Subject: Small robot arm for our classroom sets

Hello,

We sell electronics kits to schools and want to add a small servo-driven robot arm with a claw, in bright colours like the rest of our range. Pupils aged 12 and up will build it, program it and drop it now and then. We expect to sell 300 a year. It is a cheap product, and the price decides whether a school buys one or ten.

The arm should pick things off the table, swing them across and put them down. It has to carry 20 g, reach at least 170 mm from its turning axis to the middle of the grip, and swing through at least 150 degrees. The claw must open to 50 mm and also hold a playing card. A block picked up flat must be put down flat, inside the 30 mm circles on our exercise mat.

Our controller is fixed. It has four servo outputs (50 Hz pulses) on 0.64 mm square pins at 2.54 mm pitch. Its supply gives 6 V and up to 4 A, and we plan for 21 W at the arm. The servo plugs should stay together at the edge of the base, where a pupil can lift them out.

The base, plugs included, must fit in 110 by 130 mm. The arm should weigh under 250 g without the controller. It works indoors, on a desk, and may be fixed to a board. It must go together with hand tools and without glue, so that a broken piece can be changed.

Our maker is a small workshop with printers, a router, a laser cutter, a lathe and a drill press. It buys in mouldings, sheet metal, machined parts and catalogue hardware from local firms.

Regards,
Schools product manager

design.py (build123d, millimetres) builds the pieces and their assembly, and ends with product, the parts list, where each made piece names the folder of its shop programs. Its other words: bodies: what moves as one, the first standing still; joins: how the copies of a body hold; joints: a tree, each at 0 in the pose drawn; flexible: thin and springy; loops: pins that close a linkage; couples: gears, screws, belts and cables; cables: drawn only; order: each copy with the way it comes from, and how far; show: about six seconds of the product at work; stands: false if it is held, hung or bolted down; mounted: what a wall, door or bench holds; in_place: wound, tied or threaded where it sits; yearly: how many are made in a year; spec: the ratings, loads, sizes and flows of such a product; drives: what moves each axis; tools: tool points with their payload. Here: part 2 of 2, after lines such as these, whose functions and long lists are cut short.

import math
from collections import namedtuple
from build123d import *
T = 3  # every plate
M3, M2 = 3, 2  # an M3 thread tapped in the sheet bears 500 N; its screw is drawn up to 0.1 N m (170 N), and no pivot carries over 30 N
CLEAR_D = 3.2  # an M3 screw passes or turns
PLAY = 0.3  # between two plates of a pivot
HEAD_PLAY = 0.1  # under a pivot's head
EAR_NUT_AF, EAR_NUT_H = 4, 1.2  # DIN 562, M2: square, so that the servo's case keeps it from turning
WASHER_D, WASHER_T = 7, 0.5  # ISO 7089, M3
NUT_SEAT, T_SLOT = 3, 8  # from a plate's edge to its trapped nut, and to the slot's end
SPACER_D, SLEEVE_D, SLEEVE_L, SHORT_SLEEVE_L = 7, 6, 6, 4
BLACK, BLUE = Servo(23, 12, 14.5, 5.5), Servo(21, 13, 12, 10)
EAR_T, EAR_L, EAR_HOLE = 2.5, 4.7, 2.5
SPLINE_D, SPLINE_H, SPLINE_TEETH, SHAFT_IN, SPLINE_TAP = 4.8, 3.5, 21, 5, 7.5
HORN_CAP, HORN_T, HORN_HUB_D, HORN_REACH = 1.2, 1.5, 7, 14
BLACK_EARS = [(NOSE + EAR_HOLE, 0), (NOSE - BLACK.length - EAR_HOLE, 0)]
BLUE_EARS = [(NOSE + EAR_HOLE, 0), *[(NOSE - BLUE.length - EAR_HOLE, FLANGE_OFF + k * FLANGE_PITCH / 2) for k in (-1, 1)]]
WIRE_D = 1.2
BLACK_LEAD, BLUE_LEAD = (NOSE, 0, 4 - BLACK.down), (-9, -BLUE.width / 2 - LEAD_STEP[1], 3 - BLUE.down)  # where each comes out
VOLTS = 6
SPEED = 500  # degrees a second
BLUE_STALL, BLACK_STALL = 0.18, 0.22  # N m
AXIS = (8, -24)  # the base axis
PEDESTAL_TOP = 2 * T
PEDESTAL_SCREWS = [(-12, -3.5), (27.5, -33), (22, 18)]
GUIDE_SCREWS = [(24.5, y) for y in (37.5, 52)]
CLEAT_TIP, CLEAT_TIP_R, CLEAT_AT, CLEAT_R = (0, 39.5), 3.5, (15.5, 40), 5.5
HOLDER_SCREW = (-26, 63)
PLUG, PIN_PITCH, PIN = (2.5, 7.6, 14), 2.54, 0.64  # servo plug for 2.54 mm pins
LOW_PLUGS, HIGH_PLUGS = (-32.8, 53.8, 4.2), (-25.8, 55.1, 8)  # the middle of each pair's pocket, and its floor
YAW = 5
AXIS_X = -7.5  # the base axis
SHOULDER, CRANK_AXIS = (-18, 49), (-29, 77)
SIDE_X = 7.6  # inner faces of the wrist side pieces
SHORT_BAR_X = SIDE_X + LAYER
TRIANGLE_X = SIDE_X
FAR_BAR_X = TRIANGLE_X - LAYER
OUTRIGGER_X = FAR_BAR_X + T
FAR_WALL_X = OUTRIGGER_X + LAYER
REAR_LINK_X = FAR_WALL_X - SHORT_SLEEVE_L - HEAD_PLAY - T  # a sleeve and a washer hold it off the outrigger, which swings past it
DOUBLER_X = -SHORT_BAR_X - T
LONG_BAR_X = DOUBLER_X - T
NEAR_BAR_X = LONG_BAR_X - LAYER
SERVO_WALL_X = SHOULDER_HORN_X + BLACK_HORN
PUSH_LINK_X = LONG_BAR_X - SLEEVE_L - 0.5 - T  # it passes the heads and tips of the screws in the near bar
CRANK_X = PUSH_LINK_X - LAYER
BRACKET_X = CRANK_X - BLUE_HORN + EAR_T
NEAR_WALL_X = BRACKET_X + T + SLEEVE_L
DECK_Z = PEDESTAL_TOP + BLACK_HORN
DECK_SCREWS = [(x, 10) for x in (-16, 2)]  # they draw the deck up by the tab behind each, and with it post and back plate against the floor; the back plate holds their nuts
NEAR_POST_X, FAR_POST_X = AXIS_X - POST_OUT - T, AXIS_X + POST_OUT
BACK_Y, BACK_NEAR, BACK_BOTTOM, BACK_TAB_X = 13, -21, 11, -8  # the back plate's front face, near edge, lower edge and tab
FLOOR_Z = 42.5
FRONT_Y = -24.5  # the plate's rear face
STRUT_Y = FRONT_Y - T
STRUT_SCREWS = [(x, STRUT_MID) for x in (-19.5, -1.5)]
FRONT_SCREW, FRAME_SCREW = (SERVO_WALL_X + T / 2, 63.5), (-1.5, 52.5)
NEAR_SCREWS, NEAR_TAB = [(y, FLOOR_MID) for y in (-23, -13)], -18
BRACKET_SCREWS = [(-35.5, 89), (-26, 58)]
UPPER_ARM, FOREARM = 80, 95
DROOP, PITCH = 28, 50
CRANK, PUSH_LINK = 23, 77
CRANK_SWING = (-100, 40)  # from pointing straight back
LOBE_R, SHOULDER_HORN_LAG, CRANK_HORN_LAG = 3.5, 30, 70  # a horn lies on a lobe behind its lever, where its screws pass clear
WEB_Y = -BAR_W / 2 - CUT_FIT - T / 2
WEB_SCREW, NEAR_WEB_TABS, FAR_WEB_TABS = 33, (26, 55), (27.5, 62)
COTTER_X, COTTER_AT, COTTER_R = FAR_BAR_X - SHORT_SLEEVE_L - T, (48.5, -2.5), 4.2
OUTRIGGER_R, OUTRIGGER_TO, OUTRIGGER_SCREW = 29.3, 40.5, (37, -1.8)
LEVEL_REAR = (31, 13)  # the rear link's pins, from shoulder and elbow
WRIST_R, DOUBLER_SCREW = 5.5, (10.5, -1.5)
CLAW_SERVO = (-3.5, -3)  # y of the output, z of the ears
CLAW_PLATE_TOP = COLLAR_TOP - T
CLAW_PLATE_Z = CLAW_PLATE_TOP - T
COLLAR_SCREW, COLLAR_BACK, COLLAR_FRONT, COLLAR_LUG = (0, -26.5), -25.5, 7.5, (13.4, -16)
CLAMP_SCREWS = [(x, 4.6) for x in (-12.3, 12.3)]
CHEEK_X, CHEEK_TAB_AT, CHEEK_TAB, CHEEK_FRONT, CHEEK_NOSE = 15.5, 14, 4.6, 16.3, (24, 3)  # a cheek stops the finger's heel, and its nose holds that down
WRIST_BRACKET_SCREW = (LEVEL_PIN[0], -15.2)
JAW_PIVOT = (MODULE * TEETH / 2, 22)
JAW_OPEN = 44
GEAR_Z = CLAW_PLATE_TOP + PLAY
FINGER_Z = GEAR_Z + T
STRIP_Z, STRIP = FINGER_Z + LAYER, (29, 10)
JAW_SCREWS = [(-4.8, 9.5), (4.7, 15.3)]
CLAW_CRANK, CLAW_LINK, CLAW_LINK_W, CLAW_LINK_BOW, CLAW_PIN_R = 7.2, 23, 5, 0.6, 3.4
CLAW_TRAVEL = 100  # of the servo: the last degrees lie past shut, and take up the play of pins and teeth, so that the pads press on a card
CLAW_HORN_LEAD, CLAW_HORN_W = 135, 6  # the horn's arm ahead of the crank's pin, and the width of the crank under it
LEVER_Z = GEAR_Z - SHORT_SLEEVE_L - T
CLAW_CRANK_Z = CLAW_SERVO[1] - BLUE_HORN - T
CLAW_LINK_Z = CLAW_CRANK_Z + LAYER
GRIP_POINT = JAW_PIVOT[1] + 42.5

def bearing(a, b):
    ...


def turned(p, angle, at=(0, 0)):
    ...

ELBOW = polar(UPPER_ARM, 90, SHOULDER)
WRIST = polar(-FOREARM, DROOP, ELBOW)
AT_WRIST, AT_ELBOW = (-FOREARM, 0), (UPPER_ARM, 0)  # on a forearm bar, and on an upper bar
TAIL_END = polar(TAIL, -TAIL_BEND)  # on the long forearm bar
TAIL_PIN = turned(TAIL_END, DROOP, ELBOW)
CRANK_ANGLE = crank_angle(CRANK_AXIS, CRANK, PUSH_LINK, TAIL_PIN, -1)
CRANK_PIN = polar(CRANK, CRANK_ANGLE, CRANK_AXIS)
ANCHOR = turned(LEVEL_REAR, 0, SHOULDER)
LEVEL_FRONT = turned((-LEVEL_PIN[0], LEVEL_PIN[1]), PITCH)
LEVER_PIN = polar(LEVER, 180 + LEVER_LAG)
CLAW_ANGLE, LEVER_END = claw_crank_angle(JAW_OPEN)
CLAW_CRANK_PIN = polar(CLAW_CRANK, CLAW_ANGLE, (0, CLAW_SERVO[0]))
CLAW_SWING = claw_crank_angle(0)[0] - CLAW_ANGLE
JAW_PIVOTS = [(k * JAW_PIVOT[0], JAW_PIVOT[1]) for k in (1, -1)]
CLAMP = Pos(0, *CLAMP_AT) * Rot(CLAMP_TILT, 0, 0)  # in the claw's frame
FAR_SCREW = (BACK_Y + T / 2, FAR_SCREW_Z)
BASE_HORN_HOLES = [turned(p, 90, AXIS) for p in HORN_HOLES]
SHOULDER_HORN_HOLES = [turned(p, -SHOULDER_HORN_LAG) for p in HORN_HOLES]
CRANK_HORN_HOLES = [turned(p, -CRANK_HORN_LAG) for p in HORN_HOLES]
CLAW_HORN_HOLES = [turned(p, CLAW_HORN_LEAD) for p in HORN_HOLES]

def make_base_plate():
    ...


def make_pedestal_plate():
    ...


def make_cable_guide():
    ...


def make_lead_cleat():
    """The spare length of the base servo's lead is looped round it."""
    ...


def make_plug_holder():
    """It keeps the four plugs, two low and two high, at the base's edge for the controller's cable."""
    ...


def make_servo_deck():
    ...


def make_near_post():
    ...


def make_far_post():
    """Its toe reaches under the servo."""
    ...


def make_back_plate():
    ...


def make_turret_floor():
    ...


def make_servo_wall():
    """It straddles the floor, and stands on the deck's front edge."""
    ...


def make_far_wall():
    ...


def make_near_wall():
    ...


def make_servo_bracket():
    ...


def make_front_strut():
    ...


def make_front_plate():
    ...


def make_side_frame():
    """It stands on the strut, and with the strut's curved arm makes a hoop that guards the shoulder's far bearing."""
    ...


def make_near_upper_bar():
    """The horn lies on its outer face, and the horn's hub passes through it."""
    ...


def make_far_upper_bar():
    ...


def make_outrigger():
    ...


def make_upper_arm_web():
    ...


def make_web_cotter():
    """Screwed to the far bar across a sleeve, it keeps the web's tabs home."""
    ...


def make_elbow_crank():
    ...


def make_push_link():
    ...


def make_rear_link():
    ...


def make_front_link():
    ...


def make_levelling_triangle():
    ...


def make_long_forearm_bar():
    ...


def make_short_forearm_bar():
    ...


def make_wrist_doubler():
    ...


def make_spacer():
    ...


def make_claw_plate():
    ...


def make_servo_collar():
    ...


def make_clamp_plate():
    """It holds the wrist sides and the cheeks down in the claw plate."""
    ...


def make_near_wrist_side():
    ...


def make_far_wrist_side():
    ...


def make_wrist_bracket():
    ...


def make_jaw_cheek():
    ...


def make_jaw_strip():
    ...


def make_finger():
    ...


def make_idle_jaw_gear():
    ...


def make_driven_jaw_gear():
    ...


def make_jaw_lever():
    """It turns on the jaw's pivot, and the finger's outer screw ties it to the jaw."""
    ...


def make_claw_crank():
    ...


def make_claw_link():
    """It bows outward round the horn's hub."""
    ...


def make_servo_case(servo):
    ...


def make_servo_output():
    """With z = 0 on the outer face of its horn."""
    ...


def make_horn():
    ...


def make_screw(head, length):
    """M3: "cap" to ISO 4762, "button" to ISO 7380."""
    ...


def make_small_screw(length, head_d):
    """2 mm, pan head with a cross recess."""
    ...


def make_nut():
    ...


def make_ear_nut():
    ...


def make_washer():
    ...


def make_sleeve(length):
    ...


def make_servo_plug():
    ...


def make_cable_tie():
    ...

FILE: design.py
# ---------------------------------------------------------------- where the pieces lie
TURRET = Location((*AXIS, 0), YAW) * Pos(-AXIS_X, 0, 0)
CLAW = TURRET * Pos(0, *WRIST) * Rot(PITCH, 0, 0) * Rot(0, 0, 180)
FLIP, QUARTER = Rot(180, 0, 0), Rot(0, 0, 90)


def edgewise(x, at=(0, 0), angle=0, frame=TURRET):
    """A plate in the arm's plane, its near face at x and its origin at (y, z)."""
    return frame * Plane((x, *at), (0, 1, 0), (1, 0, 0)).location * Rot(0, 0, angle)


def crosswise(y, z=0):
    """A plate across the turret, its rear face at y."""
    return TURRET * Plane((0, y, z), (1, 0, 0), (0, -1, 0)).location


def over(plate, at=(0, 0), z=T):
    """A screw, nut or sleeve on a plate's upper face, or z above its lower one."""
    return plate * Pos(*at, z)


def under(plate, at=(0, 0), z=0):
    """The same on its lower face, or z below it."""
    return plate * Pos(*at, -z) * FLIP


def trapped(screw):
    """The nut in the T-slot of a screw that passes one plate; its corners point along the screw's x."""
    return screw * Pos(0, 0, -T - NUT_SEAT) * FLIP


pedestal, guide, cleat = Pos(0, 0, T), Pos(0, 0, T), Pos(0, 0, 2 * T)
plugs = [Location(at, angle) * Pos(k * PLUG[0] / 2, 0) for at, angle in ((LOW_PLUGS, 90), (HIGH_PLUGS, 0)) for k in (-1, 1)]
deck, floor = TURRET * Pos(0, 0, DECK_Z), TURRET * Pos(0, 0, FLOOR_Z)
near_wall, far_wall, servo_wall, bracket = (edgewise(x) for x in (NEAR_WALL_X, FAR_WALL_X, SERVO_WALL_X, BRACKET_X))
front_plate, front_strut, back_plate = crosswise(FRONT_Y), crosswise(STRUT_Y), crosswise(BACK_Y + T)
near_bar, far_bar, outrigger, cotter = (edgewise(x, SHOULDER, 90) for x in (NEAR_BAR_X, FAR_BAR_X, OUTRIGGER_X, COTTER_X))
web = crosswise(SHOULDER[0] - WEB_Y + T / 2, SHOULDER[1])
crank = edgewise(CRANK_X, CRANK_AXIS, CRANK_ANGLE)
push_link = edgewise(PUSH_LINK_X, CRANK_PIN, bearing(CRANK_PIN, TAIL_PIN))
rear_link = edgewise(REAR_LINK_X, ANCHOR, 90)
triangle = edgewise(TRIANGLE_X, ELBOW)
front_link = edgewise(SHORT_BAR_X, turned(LEVEL_FRONT, 0, ELBOW), DROOP + 180)
long_bar, short_bar = edgewise(LONG_BAR_X, ELBOW, DROOP), edgewise(SHORT_BAR_X, ELBOW, DROOP)
doubler = edgewise(DOUBLER_X, WRIST, DROOP)
claw_plate, collar, clamp_plate = CLAW * Pos(0, 0, CLAW_PLATE_Z), CLAW * Pos(0, 0, CLAW_PLATE_TOP), CLAW * CLAMP
near_side, far_side, wrist_bracket, *cheeks = (edgewise(x, frame=CLAW) for x in (SIDE_X, -SIDE_X - T, SIDE_X + T, CHEEK_X, -CHEEK_X - T))
jaw_strip = CLAW * Pos(0, JAW_PIVOT[1], STRIP_Z)
near_finger, near_gear = (CLAW * Pos(*JAW_PIVOT, z) * Rot(0, 0, -JAW_OPEN) for z in (FINGER_Z, GEAR_Z))
far_finger, far_gear, jaw_lever = (CLAW * Rot(0, 180, 0) * Pos(*JAW_PIVOT, -z - T) * Rot(0, 0, -JAW_OPEN) for z in (FINGER_Z, GEAR_Z, LEVER_Z))
claw_crank = CLAW * Pos(0, CLAW_SERVO[0], CLAW_CRANK_Z) * Rot(0, 0, CLAW_ANGLE)
claw_link = CLAW * Pos(*CLAW_CRANK_PIN, CLAW_LINK_Z) * Rot(0, 0, bearing(CLAW_CRANK_PIN, LEVER_END))
# Servos and horns: base, shoulder, elbow, claw
servos = [under(deck, (AXIS_X, 0)) * Rot(0, 0, 180), under(servo_wall, SHOULDER) * Rot(0, 0, -90), over(bracket, CRANK_AXIS, -EAR_T), CLAW * Pos(0, *CLAW_SERVO) * QUARTER * FLIP]
horns = [Pos(*AXIS, PEDESTAL_TOP) * QUARTER * FLIP, under(near_bar * Rot(0, 0, -SHOULDER_HORN_LAG), z=HORN_T), crank * Rot(0, 0, -CRANK_HORN_LAG),
         under(claw_crank * Rot(0, 0, CLAW_HORN_LEAD), z=-T)]
# Screws with trapped nuts
wall_screws = [*[under(near_wall, p) * QUARTER for p in NEAR_SCREWS], over(front_plate, FRONT_SCREW), over(far_wall, FAR_SCREW)]
web_screw = under(near_bar, (WEB_SCREW, WEB_Y)) * QUARTER
# Washers: near and far elbow, top of the rear link, wrist, tail
washers = [under(p, at, HEAD_PLAY) for p, at in ((near_bar, AT_ELBOW), (far_bar, AT_ELBOW), (rear_link, AT_ELBOW), (long_bar, AT_WRIST), (push_link, (PUSH_LINK, 0)))]
ties = [TURRET * Plane((-12, 24.5, 75.5), (1, 0, 0), (0, -0.55, 1)).location, TURRET * Plane((-47, -3, 59), (1, 0, 0), (0, 0.6, 1)).location,
        CLAW * Plane((-9.8, -4.5, 10.6), (0, 0, 1), (0, 1, 0)).location]

if __name__ == "__main__":
    cap = {n: make_screw("cap", n) for n in (6, 12, 16, 30)}
    button = {n: make_screw("button", n) for n in (6, 10, 16)}
    horn_screw, servo_screw = make_small_screw(5, 3.6), make_small_screw(8, 4)
    black_case, blue_case, output, horn = make_servo_case(BLACK), make_servo_case(BLUE), make_servo_output(), make_horn()
    nut, ear_nut, washer = make_nut(), make_ear_nut(), make_washer()
    sleeve, short_sleeve = make_sleeve(SLEEVE_L), make_sleeve(SHORT_SLEEVE_L)
    spacer, plug, finger, cheek, cable_tie = make_spacer(), make_servo_plug(), make_finger(), make_jaw_cheek(), make_cable_tie()
    assembly = Compound(children=[
        Pos() * make_base_plate(),  # Base plate-1
        pedestal * make_pedestal_plate(),  # Pedestal plate-1
        guide * make_cable_guide(),  # Cable guide-1
        cleat * make_lead_cleat(),  # Lead cleat-1
        Pos() * make_plug_holder(),  # Plug holder-1
        *[p * plug for p in plugs],  # Servo plug
        deck * make_servo_deck(),  # Servo deck-1
        edgewise(NEAR_POST_X) * make_near_post(),  # Near post-1
        edgewise(FAR_POST_X) * make_far_post(),  # Far post-1
        back_plate * make_back_plate(),  # Back plate-1
        floor * make_turret_floor(),  # Turret floor-1
        servo_wall * make_servo_wall(),  # Servo wall-1
        far_wall * make_far_wall(),  # Far wall-1
        near_wall * make_near_wall(),  # Near wall-1
        bracket * make_servo_bracket(),  # Servo bracket-1
        front_strut * make_front_strut(),  # Front strut-1
        front_plate * make_front_plate(),  # Front plate-1
        front_strut * make_side_frame(),  # Side frame-1
        near_bar * make_near_upper_bar(),  # Near upper bar-1
        far_bar * make_far_upper_bar(),  # Far upper bar-1
        outrigger * make_outrigger(),  # Outrigger-1
        web * make_upper_arm_web(),  # Upper arm web-1
        cotter * make_web_cotter(),  # Web cotter-1
        crank * make_elbow_crank(),  # Elbow crank-1
        push_link * make_push_link(),  # Push link-1
        rear_link * make_rear_link(),  # Rear link-1
        triangle * make_levelling_triangle(),  # Levelling triangle-1
        front_link * make_front_link(),  # Front link-1
        long_bar * make_long_forearm_bar(),  # Long forearm bar-1
        short_bar * make_short_forearm_bar(),  # Short forearm bar-1
        doubler * make_wrist_doubler(),  # Wrist doubler-1
        claw_plate * make_claw_plate(),  # Claw plate-1
        collar * make_servo_collar(),  # Servo collar-1
        clamp_plate * make_clamp_plate(),  # Clamp plate-1
        near_side * make_near_wrist_side(),  # Near wrist side-1
        far_side * make_far_wrist_side(),  # Far wrist side-1
        wrist_bracket * make_wrist_bracket(),  # Wrist bracket-1
        *[p * cheek for p in cheeks],  # Jaw cheek
        jaw_strip * make_jaw_strip(),  # Jaw strip-1
        *[p * finger for p in (near_finger, far_finger)],  # Finger
        near_gear * make_idle_jaw_gear(),  # Idle jaw gear-1
        far_gear * make_driven_jaw_gear(),  # Driven jaw gear-1
        jaw_lever * make_jaw_lever(),  # Jaw lever-1
        claw_crank * make_claw_crank(),  # Claw crank-1
        claw_link * make_claw_link(),  # Claw link-1
        over(jaw_lever, LEVER_PIN) * spacer,  # Spacer-1
        *[over(bracket, p) * sleeve for p in BRACKET_SCREWS],  # Sleeve
        under(long_bar, TAIL_END) * sleeve,  # Sleeve-3
        over(far_gear, JAW_SCREWS[1]) * short_sleeve,  # Short sleeve-1
        over(cotter, COTTER_AT) * short_sleeve,  # Short sleeve-2
        under(far_wall, ANCHOR) * short_sleeve,  # Short sleeve-3
        *[p * black_case for p in servos[:2]],  # Black servo case
        *[p * blue_case for p in servos[2:]],  # Blue servo case
        *[p * output for p in horns[:2]],  # Black servo output
        *[p * output for p in horns[2:]],  # Blue servo output
        *[p * horn for p in horns],  # Horn
        *[over(p, z=z) * servo_screw for p, z in zip(horns, (T, 0, 0, T))],  # Servo screw
        *[over(p, at, EAR_T) * servo_screw for p in servos[:2] for at in BLACK_EARS],  # Servo screw
        *[under(p, at, T) * ear_nut for p in servos[:2] for at in BLACK_EARS],  # Ear nut
        *[under(pedestal, p) * horn_screw for p in BASE_HORN_HOLES],  # Horn screw
        *[over(near_bar, p) * horn_screw for p in SHOULDER_HORN_HOLES],  # Horn screw
        *[over(crank, p) * horn_screw for p in CRANK_HORN_HOLES],  # Horn screw
        *[under(claw_crank, p) * horn_screw for p in CLAW_HORN_HOLES],  # Horn screw
        *[over(p, at, EAR_T + T) * horn_screw for p in servos[2:] for at in BLUE_EARS],  # Horn screw
        *[over(pedestal, p) * cap[6] for p in PEDESTAL_SCREWS + GUIDE_SCREWS + [HOLDER_SCREW]],  # Cap screw M3x6
        *[over(front_strut, p) * cap[6] for p in STRUT_SCREWS + [FRAME_SCREW]],  # Cap screw M3x6
        over(collar, COLLAR_SCREW) * cap[6],  # Cap screw M3x6-10
        *[over(near_finger, p) * cap[6] for p in JAW_SCREWS],  # Cap screw M3x6
        under(far_finger, JAW_SCREWS[0]) * cap[6],  # Cap screw M3x6-13
        *[under(bracket, p) * cap[12] for p in BRACKET_SCREWS],  # Cap screw M3x12
        *[over(clamp_plate, p) * cap[12] for p in CLAMP_SCREWS],  # Cap screw M3x12
        *[over(jaw_strip, (x, 0)) * cap[16] for x, _ in JAW_PIVOTS],  # Cap screw M3x16
        under(far_finger, JAW_SCREWS[1]) * cap[16],  # Cap screw M3x16-3
        *[over(floor, p) * cap[30] for p in DECK_SCREWS],  # Cap screw M3x30
        over(far_wall, SHOULDER, T + HEAD_PLAY) * button[6],  # Button screw M3x6-1
        under(far_bar, OUTRIGGER_SCREW) * button[6],  # Button screw M3x6-2
        under(crank, (CRANK, 0), HEAD_PLAY) * button[6],  # Button screw M3x6-3
        over(cleat, CLEAT_AT) * button[6],  # Button screw M3x6-4
        *[over(front_link, (x, 0), T + HEAD_PLAY) * button[6] for x in (0, FOREARM)],  # Button screw M3x6
        over(short_bar, AT_WRIST, T + HEAD_PLAY) * button[6],  # Button screw M3x6-7
        under(doubler, DOUBLER_SCREW, T) * button[6],  # Button screw M3x6-8
        over(wrist_bracket, WRIST_BRACKET_SCREW) * button[6],  # Button screw M3x6-9
        under(claw_crank, (CLAW_CRANK, 0), HEAD_PLAY) * button[6],  # Button screw M3x6-10
        *[p * button[10] for p in (*wall_screws, web_screw)],  # Button screw M3x10
        *[over(p, z=WASHER_T) * button[10] for p in washers[:4]],  # Button screw M3x10
        under(cotter, COTTER_AT) * button[10],  # Button screw M3x10-10
        under(rear_link, z=PLAY) * button[10],  # Button screw M3x10-11
        under(claw_link, (CLAW_LINK, 0), PLAY) * button[10],  # Button screw M3x10-12
        over(washers[4], z=WASHER_T) * button[16],  # Button screw M3x16-1
        *[p * washer for p in washers],  # Washer
        under(triangle, LEVEL_REAR) * washer,  # Washer-6
        *[trapped(p) * nut for p in (*wall_screws, web_screw)],  # Nut
        *[over(long_bar, p) * nut for p in ((0, 0), TAIL_END)],  # Nut
        *[under(deck, p) * nut for p in DECK_SCREWS],  # Nut
        *[p * cable_tie for p in ties],  # Cable tie
    ])


# ---------------------------------------------------------------- the product
def point(place, x=0, y=0, z=0):
    return [round(v, 3) for v in (place * Pos(x, y, z)).position]


def way(place, x=0, y=0, z=1):
    return [round(v, 5) for v in (place * Pos(x, y, z)).position - place.position]


def some(piece, *numbers):
    return [f"{piece}-{n}" for n in numbers]


def one(*pieces):
    return [f"{piece}-1" for piece in pieces]


def caps(length, *numbers):
    return some(f"Cap screw M3x{length}", *numbers)


def buttons(length, *numbers):
    return some(f"Button screw M3x{length}", *numbers)


def threaded(name, d, pitch, length, male=True):
    """A steel screw or nut; with a negative pitch it forms its own thread."""
    return {"bought": name, "material": "steel", "finish": "chrome", "threads": [{"male": male, "d": d, "pitch": pitch, "from": [0, 0, 0], "to": [0, 0, -length if male else length]}]}


def hinge(name, on, moves, place, at=(0, 0), **more):
    return {"name": name, "type": "hinge", "on": on, "moves": moves, "at": point(place, *at, T / 2), "axis": way(place), **more}


def loop(a, b, place, at):
    return {"between": [a, b], "at": point(place, *at, T / 2), "axis": way(place)}


def put(copies, origin=None, travel=40):
    copies = [copies] if isinstance(copies, str) else copies
    return {"put": copies, "from": origin, "travel": travel} if origin else {"put": copies}


def stack(origin, *copies, travel=40):
    """One after the other, from one side."""
    return [put(c, origin, travel) for c in copies]


def group(name, *steps):
    return {"group": name, "steps": list(steps)}


def lead(body, outlet, plug, *stops):
    """A flat lead of three wires from a servo's outlet to its plug, through stops (body, frame, x, y, z), each with the way its flat side faces if that matters."""
    start, end = outlet * Pos(-1, 0, 0), plug * Pos(0, 0, PLUG[2] - 1.5)
    places = [start.position, *[(s[1] * Pos(*s[2:5])).position for s in stops], end.position]
    runs = [(b - a).normalized() for a, b in zip(places, places[1:])]
    ways = [Vector(way(outlet, 1, 0, 0)), *[(a + b).normalized() for a, b in zip(runs, runs[1:])], Vector(0, 0, -1)]
    across = [Vector(way(outlet, 0, 1, 0)) * WIRE_D]
    for stop, along in zip(stops, ways[1:]):
        side = along.cross(Vector(way(stop[1], *stop[5]))) if len(stop) > 5 else across[-1] - along * across[-1].dot(along)
        across.append(side.normalized() * math.copysign(WIRE_D, side.dot(across[-1])))
    pins = Vector(way(plug, 0, 1, 0))  # signal on the first pin, ground on the last
    across = [side * math.copysign(1, across[-1].dot(pins)) for side in across] + [pins * PIN_PITCH]
    bodies = [body, *[s[0] for s in stops], "base"]
    return [{"d": WIRE_D - 0.1, "finish": f"{colour} plastic", "through": [[b, [round(v, 2) for v in p + s * k], [round(v, 3) for v in w]] for b, p, s, w in zip(bodies, places, across, ways)]}
            for k, colour in ((1, "#ff8a10"), (0, "#d81c14"), (-1, "#2a2220"))]


def on(body, frame, *places, flat=()):
    return [(body, frame, *p, *([flat] if flat else [])) for p in places]


YELLOW = ["Base plate", "Pedestal plate", "Cable guide", "Near post", "Far post", "Turret floor", "Servo wall", "Far wall", "Near wall", "Servo bracket", "Front strut", "Front plate",
          "Side frame", "Near upper bar", "Far upper bar", "Outrigger", "Upper arm web", "Web cotter", "Elbow crank", "Push link", "Rear link", "Levelling triangle", "Front link",
          "Long forearm bar", "Short forearm bar", "Wrist doubler", "Claw plate", "Clamp plate", "Near wrist side", "Far wrist side", "Wrist bracket", "Jaw cheek",
          "Jaw strip", "Finger", "Idle jaw gear", "Driven jaw gear", "Jaw lever", "Claw crank", "Claw link", "Spacer"]
DARK = ["Lead cleat", "Servo deck", "Back plate", "Servo collar"]
BLUE_SERVO = "hobby servo micro 9 g, plastic gears, flanged case 21 x 13, 4.8 to 6 V, 0.18 N m and 0.7 A stalled at 4.8 V"
BLACK_SERVO = "hobby servo micro 13 g, metal gears, case 23 x 12 x 24, 0.22 N m and 1 A stalled at 6 V"
CENTRE_THREAD = [{"male": False, "d": M2, "pitch": 0.4, "from": [0, 0, -HORN_CAP], "to": [0, 0, -HORN_CAP - SPLINE_TAP]}]
MOTORS = {"base": ["Black servo case-1", "Black servo output-1"], "shoulder": ["Black servo case-2", "Black servo output-2"],
          "elbow": ["Blue servo case-1", "Blue servo output-1"], "claw": ["Blue servo case-2", "Blue servo output-2"]}
TABLE, OUTWARD = Location(), (-2, -3, 2)
ABOVE, BELOW = [0, 0, 1], [0, 0, -1]
FAR, NEAR, REAR, FRONT = way(TURRET, 1, 0, 0), way(TURRET, -1, 0, 0), way(TURRET, 0, 1, 0), way(TURRET, 0, -1, 0)
CLAW_UP, CLAW_DOWN = way(CLAW), way(CLAW, z=-1)
outlets = [p * Pos(*BLACK_LEAD) for p in servos[:2]] + [p * Location(BLUE_LEAD, -90) for p in servos[2:]]

product = {
    "name": "Pocket-size acrylic robot arm with four servos",
    "yearly": 300,
    "pieces": {
        **{name: {"folder": name.lower().replace(" ", "_"), "material": "acrylic", "finish": "#ffc60a plastic" if name in YELLOW else "black plastic"} for name in YELLOW + DARK},
        "Plug holder": {"folder": "plug_holder", "material": "PA12", "finish": "black plastic"},
        "Black servo case": {"bought": BLACK_SERVO, "material": "PC", "finish": "black plastic", "grams": 12.3},
        "Black servo output": {"bought": BLACK_SERVO, "material": "brass C360", "finish": "brass", "grams": 0.7, "threads": CENTRE_THREAD},
        "Blue servo case": {"bought": BLUE_SERVO, "material": "PC", "finish": "#1238b8 plastic", "grams": 8.5},
        "Blue servo output": {"bought": BLUE_SERVO, "material": "acetal (POM)", "finish": "white plastic", "grams": 0.5, "threads": CENTRE_THREAD},
        "Horn": {"bought": "servo horn, one arm, 21-tooth spline 4.8", "material": "acetal (POM)", "finish": "black plastic", "grams": 0.3},
        "Servo plug": {"bought": "servo plug, 3 contacts, 2.54 mm pitch, keyed, 3 A", "material": "PBT", "finish": "black plastic", "grams": 0.4},
        "Servo screw": {"bought": "ISO7045 M2x8"},
        "Horn screw": threaded("thread-forming screw for plastics 2 x 5, pan head", M2, -0.8, 5),
        **{f"Cap screw M3x{n}": {"bought": f"ISO4762 M3x{n}", "finish": "chrome"} for n in (6, 12, 30)},
        # A nylon patch on the thread keeps a pivot's end play as it is set: it holds 0.1 N m against 0.013 of pivot friction
        **{f"Button screw M3x{n}": threaded(f"self-locking button head screw M3x{n}, ISO 7380 with nylon locking patch to DIN 267-28", M3, 0.5, n) for n in (6, 10)},
        "Cap screw M3x16": threaded("self-locking socket cap screw M3x16, ISO 4762 with nylon locking patch to DIN 267-28", M3, 0.5, 16),
        "Button screw M3x16": {"bought": "ISO7380 M3x16", "finish": "chrome"},
        "Washer": {"bought": "ISO7089 M3", "finish": "chrome"},
        "Nut": {"bought": "ISO4032 M3", "finish": "chrome"},
        "Ear nut": threaded("square nut M2, to DIN 562", M2, 0.4, EAR_NUT_H, male=False),
        **{name: {"bought": f"round spacer M3 x {n}, bore {CLEAR_D}, outside {SLEEVE_D}, nylon", "material": "PA6", "finish": "#ffc60a plastic", "grams": 0.1}
           for name, n in (("Sleeve", SLEEVE_L), ("Short sleeve", SHORT_SLEEVE_L))},
        "Cable tie": {"bought": "cable tie 2.5 x 100, nylon, 80 N", "material": "PA6", "finish": "#d9a520 plastic", "grams": 0.1, "flexible": True},
    },
    "bodies": {
        "base": one("Base plate"),
        "turret": one("Turret floor", "Servo deck", "Near post", "Far post", "Back plate", "Servo wall", "Far wall", "Near wall", "Servo bracket", "Front strut", "Front plate", "Side frame",
                      "Blue servo case") + ["Short sleeve-3"] + some("Black servo case", 1, 2) + some("Servo screw", 5, 6, 7, 8) + some("Ear nut", 1, 2, 3, 4) + some("Horn screw", 9, 10, 11)
        + caps(6, 7, 8, 9) + caps(12, 1, 2) + caps(30, 1, 2) + buttons(10, 1, 2, 3, 4, 11) + some("Nut", 1, 2, 3, 4, 8, 9) + some("Sleeve", 1, 2) + some("Cable tie", 1, 2),
        "upper arm": one("Near upper bar", "Far upper bar", "Outrigger", "Upper arm web", "Web cotter") + ["Horn-2", "Black servo output-2", "Servo screw-2", "Nut-5", "Short sleeve-2"]
        + some("Horn screw", 3, 4) + buttons(6, 1, 2) + buttons(10, 5, 10),
        "elbow crank": ["Elbow crank-1", "Horn-3", "Blue servo output-1", "Servo screw-3"] + some("Horn screw", 5, 6),
        "push link": one("Push link") + buttons(6, 3),
        "forearm": one("Long forearm bar", "Wrist doubler") + ["Sleeve-3"] + buttons(6, 8) + buttons(10, 6) + buttons(16, 1) + some("Nut", 6, 7) + some("Washer", 1, 5),
        "far forearm": one("Short forearm bar") + buttons(10, 7) + ["Washer-2"],
        "rear link": one("Rear link"),
        "triangle": one("Levelling triangle") + buttons(6, 5) + buttons(10, 8) + some("Washer", 3, 6),
        "front link": one("Front link"),
        "claw": one("Claw plate", "Servo collar", "Clamp plate", "Near wrist side", "Far wrist side", "Wrist bracket", "Jaw strip") + ["Blue servo case-2", "Cable tie-3", "Washer-4"]
        + some("Jaw cheek", 1, 2) + some("Horn screw", 12, 13, 14) + caps(6, 10) + caps(12, 3, 4) + caps(16, 1, 2) + buttons(6, 6, 7, 9) + buttons(10, 9),
        "claw crank": ["Claw crank-1", "Horn-4", "Blue servo output-2", "Servo screw-4"] + some("Horn screw", 7, 8),
        "claw link": one("Claw link") + buttons(6, 10),
        "far jaw": one("Driven jaw gear", "Jaw lever", "Short sleeve") + ["Finger-2", "Spacer-1"] + caps(6, 13) + caps(16, 3) + buttons(10, 12),
        "near jaw": one("Finger", "Idle jaw gear") + caps(6, 11, 12),
    },
    "joins": [
        *[[copy, "Plug holder-1", "rests"] for copy in some("Servo plug", 1, 2, 3, 4)],
        # A horn slides onto its spline, whose teeth carry the torque, and the centre screw keeps it on
        *[[horn, output, "press"] for horn, (_, output) in zip(some("Horn", 1, 2, 3, 4), MOTORS.values())],
    ],
    # The ranges are the servos' travel; shoulder and elbow limit each other, the table limits both, and the controller keeps them clear
    "joints": [
        hinge("base", "base", "turret", pedestal, AXIS, range=[-90 - YAW, 90 - YAW]),
        hinge("shoulder", "turret", "upper arm", near_bar, range=[-40, 80]),
        hinge("elbow", "turret", "elbow crank", crank, range=[round(a - CRANK_ANGLE, 1) for a in CRANK_SWING]),
        hinge("push link", "elbow crank", "push link", push_link),
        hinge("forearm", "upper arm", "forearm", long_bar),
        hinge("far forearm", "upper arm", "far forearm", short_bar),
        hinge("rear link", "turret", "rear link", rear_link),
        hinge("triangle", "upper arm", "triangle", triangle),
        hinge("front link", "triangle", "front link", front_link),
        hinge("wrist", "forearm", "claw", doubler),
        hinge("claw", "claw", "claw crank", claw_crank, range=[0, CLAW_TRAVEL]),
        hinge("claw link", "claw crank", "claw link", claw_link),
        {**hinge("far jaw", "claw", "far jaw", far_gear), "axis": CLAW_UP},
        hinge("near jaw", "claw", "near jaw", near_gear),
    ],

    "loops": [
        loop("push link", "forearm", push_link, (PUSH_LINK, 0)),
        loop("rear link", "triangle", rear_link, AT_ELBOW),
        loop("front link", "claw", front_link, (FOREARM, 0)),
        loop("far forearm", "claw", short_bar, AT_WRIST),
        loop("claw link", "far jaw", claw_link, (CLAW_LINK, 0)),
    ],
    "couples": [{"follows": "near jaw", "drive": "far jaw", "ratio": -1, "between": ["Idle jaw gear-1", "Driven jaw gear-1"]}],
    # Rated is half of stall. The shoulder holds the empty arm within it everywhere; at the end of the reach 20 g ask a little more, which is for a move and not for waiting
    "drives": [{"joint": joint, "by": MOTORS[joint], "rated": stall / 2, "peak": stall, "speed": SPEED, "brake": False}
               for joint, stall in zip(MOTORS, (BLACK_STALL, BLACK_STALL, BLUE_STALL, BLUE_STALL))],
    "tools": [{"on": "Claw plate-1", "at": point(CLAW, 0, GRIP_POINT, FINGER_Z + T / 2), "payload_kg": 0.02}],
    # One rail: 6 V, 4 A from the supply of the user's controller, with common ground. It reaches each servo through that servo's own keyed plug (3 A) and 26 AWG lead
    # (signal orange, +6 V red, ground brown): claw on plug 1, shoulder on plug 2, elbow on plug 3, base on plug 4. The plugs lift out of their holder to be connected.
    # Each servo holds its H-bridge and potentiometer, draws 1 A stalled at most, and takes a 50 Hz pulse.
    # There are no brakes, other sensors or stop button: switching the supply off stops all four.
    # The leads hang free behind the turret, with slack for its whole swing, and the claw's with a bight for the arm's reach. They are drawn in one length, without the plugs of their extensions
    "cables": [
        *lead("claw", outlets[3], plugs[0], *on("claw", CLAW, (-11, -10.5, 6.5), (-10.4, -8, 9.5), (-9.8, -4.5, 10), (-9.7, -0.5, 9.8), (-9.7, 0, 12), (-9.8, -4.5, 11.2), (-10.6, -9, 10.5), (-11.4, -15, 6)),
              *on("claw", CLAW, (-10, -21, 0.5), (-7.5, -26.5, -3), (-6.5, -27.5, -9), (-4.5, -26.5, -14.5), (1, -26, -15), (7, -27.5, -11.5)),
              *on("forearm", long_bar, (-58, -1, 5), (-44, -5.5, 4.2), (-14, -6, 4.2), (3, -8, 4.4), flat=(0, 0, 1)),
              *on("turret", TURRET, (-12, 0, 121), (-12, 7, 114), (-12, 11, 104), (-12, 14, 91), (-12.6, 24, 75.5), flat=OUTWARD),
              *on("base", TABLE, (20, 46, 42), (9, 50, 35), (-9, 43, 38), (-21, 46, 33.5), (-28.5, 51, 26), flat=OUTWARD)),
        *lead("turret", outlets[1], plugs[1], *on("turret", TURRET, (3, -16.5, 58.5), (2, -10, 59.5), (-2, -3, 62), (-8, -3, 73), (-11, -2, 83)),
              *on("turret", TURRET, (-11, 6, 87), (-10.5, 17, 84), (-11.5, 25, 75.5), (-11, 29, 66), (-11, 30, 54), flat=OUTWARD),
              *on("base", TABLE, (0, 15, 42), (-7, 35, 34), (-16, 50, 28), (-23, 55, 27), (-29, 55.5, 23.5), flat=OUTWARD)),
        *lead("turret", outlets[2], plugs[2], *on("turret", TURRET, (-55, -33, 62), (-52, -22, 53), (-49, -12, 43), (-47, -12, 35), (-44, -16, 35), (-43, -16, 43), (-45, -9, 52), (-47, -3, 59), flat=OUTWARD),
              *on("turret", TURRET, (-43, 2, 63), (-30, 15, 55), flat=OUTWARD), *on("base", TABLE, (-8, 22, 39), (-10, 38, 32.5), (-17, 50, 28.5), (-24, 54.5, 26), flat=OUTWARD)),
        *lead("turret", outlets[0], plugs[3], *on("turret", TURRET, (-16.5, 1, 30.5), (-20, 5.5, 29.5), (-25, 10, 27), (-27, 17, 22), (-22, 26, 16)),
              *on("base", TABLE, (12, 22, 11), (13, 30, 8.5), (5, 33, 8), (-3, 35.5, 8), (-4.5, 41.5, 8), (2, 45, 8), (13, 48, 8.5), (21, 46.5, 14), (17, 36, 24)),
              *on("base", TABLE, (3, 32, 33), (-8.5, 40, 31), (-15.5, 51.5, 27.5), (-22, 55, 26), flat=OUTWARD)),
    ],
    # A trapped nut is held in its pocket for the screw that follows
    "order": [
        group("base drive", put(MOTORS["base"]), put("Servo deck-1", ABOVE), put(some("Servo screw", 5, 6), BELOW), put(some("Ear nut", 1, 2), ABOVE)),
        group("long bar", put("Long forearm bar-1"), put("Wrist doubler-1", FAR), put(buttons(6, 8), NEAR)),
        group("near arm", put("Near upper bar-1"), put("Horn-2", NEAR), *stack(FAR, some("Horn screw", 3, 4), "@long bar"), *stack(NEAR, "Washer-1", buttons(10, 6)), put("Nut-6", FAR)),
        group("levelling", put("Levelling triangle-1"), *stack(NEAR, "Washer-6", "Rear link-1", "Washer-3", buttons(10, 8)), *stack(FAR, "Front link-1", buttons(6, 5))),
        group("far arm", put("Upper arm web-1"), put("Web cotter-1", FRONT), put("Far upper bar-1", FAR), put("Short sleeve-2", FRONT), put(buttons(10, 10), NEAR), put("Outrigger-1", FAR),
              put(buttons(6, 2), NEAR), *stack(FAR, "@levelling", "Short forearm bar-1"), *stack(NEAR, "Washer-2", buttons(10, 7))),
        group("arm", put("Servo wall-1"), *stack(NEAR, MOTORS["shoulder"], some("Servo screw", 7, 8)), put(some("Ear nut", 3, 4), FAR), *stack(NEAR, "@near arm", "Servo screw-2"),
              put("@far arm", FAR), put("Nut-5", REAR), put(buttons(10, 5), NEAR)),
        group("crank", put("Elbow crank-1"), put("Horn-3", NEAR), *stack(FAR, some("Horn screw", 5, 6), "Push link-1"), put(buttons(6, 3), NEAR)),
        group("near side", put("Servo bracket-1"), put(MOTORS["elbow"], NEAR), put(some("Horn screw", 9, 10, 11), FAR), put(caps(12, 1, 2), NEAR),
              *stack(FAR, some("Sleeve", 1, 2), "Near wall-1", "@crank", "Servo screw-3")),
        group("turret", put("@base drive"), *stack(REAR, "Far post-1", "Back plate-1"), put("Near post-1", NEAR), *stack(ABOVE, "Turret floor-1", caps(30, 1, 2)), put(some("Nut", 8, 9), BELOW), put("@arm", FRONT, 60),
              put("Far wall-1", FAR), put("Nut-4", REAR), *stack(FAR, buttons(10, 4), buttons(6, 1)), put("Short sleeve-3", REAR), put(buttons(10, 11), NEAR),
              put("Front plate-1", FRONT, 15), put("Nut-3", FAR), *stack(FRONT, buttons(10, 3), "Front strut-1", caps(6, 7, 8), "Side frame-1", caps(6, 9), travel=15),
              put("@near side", NEAR), put(some("Nut", 1, 2), BELOW), put(buttons(10, 1, 2), NEAR), put("Sleeve-3", ABOVE), *stack(NEAR, "Washer-5", buttons(16, 1)), put("Nut-7", FAR)),
        group("collar", put("Servo collar-1"), put(MOTORS["claw"], CLAW_UP), put(some("Horn screw", 12, 13, 14), CLAW_DOWN)),
        group("near jaw", put("Idle jaw gear-1"), *stack(CLAW_UP, "Finger-1", caps(6, 11, 12))),
        group("far jaw", put("Driven jaw gear-1"), *stack(CLAW_UP, "Finger-2", caps(6, 13))),
        group("claw drive", put("Claw crank-1"), put("Horn-4", CLAW_UP), put(some("Horn screw", 7, 8), CLAW_DOWN), put("Claw link-1", CLAW_UP), *stack(CLAW_DOWN, buttons(6, 10), buttons(10, 12)),
              *stack(CLAW_UP, "Spacer-1", "Jaw lever-1")),
        group("claw", put("Claw plate-1"), *stack(CLAW_UP, "@collar", caps(6, 10), one("Near wrist side", "Far wrist side"), "@far jaw", "@near jaw", "Jaw strip-1", caps(16, 1, 2),
                                                  some("Jaw cheek", 1, 2), "Clamp plate-1"),
              put(caps(12, 3, 4), way(clamp_plate)), put("Wrist bracket-1", CLAW_DOWN), put(buttons(6, 9), NEAR),
              *stack(CLAW_DOWN, "Short sleeve-1", "@claw drive", "Servo screw-4"), put(caps(16, 3), CLAW_UP)),
        group("pedestal", put("Pedestal plate-1"), put("Horn-1", ABOVE), put(some("Horn screw", 1, 2), BELOW)),
        put("Base plate-1"),
        *stack(ABOVE, "@pedestal", "Cable guide-1", "Plug holder-1", caps(6, 1, 2, 3, 4, 5, 6), "Lead cleat-1", buttons(6, 4), "@turret"), put("Servo screw-1", BELOW),
        {"put": ["@claw"], "path": [way(CLAW, z=-6), way(CLAW, 0, 70, 0)]}, *stack(NEAR, "Washer-4", buttons(10, 9)), put(buttons(6, 6, 7), FAR),
        *stack(ABOVE, some("Servo plug", 1, 3), some("Servo plug", 2, 4)),
        {"put": some("Cable tie", 1, 2, 3), "in_place": "tied"},
    ],
    "show": [
        {"move": {"shoulder": 12, "elbow": 8}, "seconds": 0.8},
        {"move": {"claw": round(CLAW_SWING, 1)}, "seconds": 0.6},
        {"move": {"shoulder": -8, "elbow": -55}, "seconds": 0.9},
        {"move": {"base": -70}, "seconds": 1},
        {"move": {"shoulder": 33, "elbow": -42}, "seconds": 1},
        {"move": {"claw": 0}, "seconds": 0.5},
        {"move": {"base": 0, "shoulder": 0, "elbow": 0}, "seconds": 1.3},
    ],
    "stands": False, "mounted": ["Base plate-1"],  # it works screwed to the bench by its four corner holes; loose, it tips at long reach
    "spec": {"grams": 215, "volts": VOLTS, "watts": 21},
}
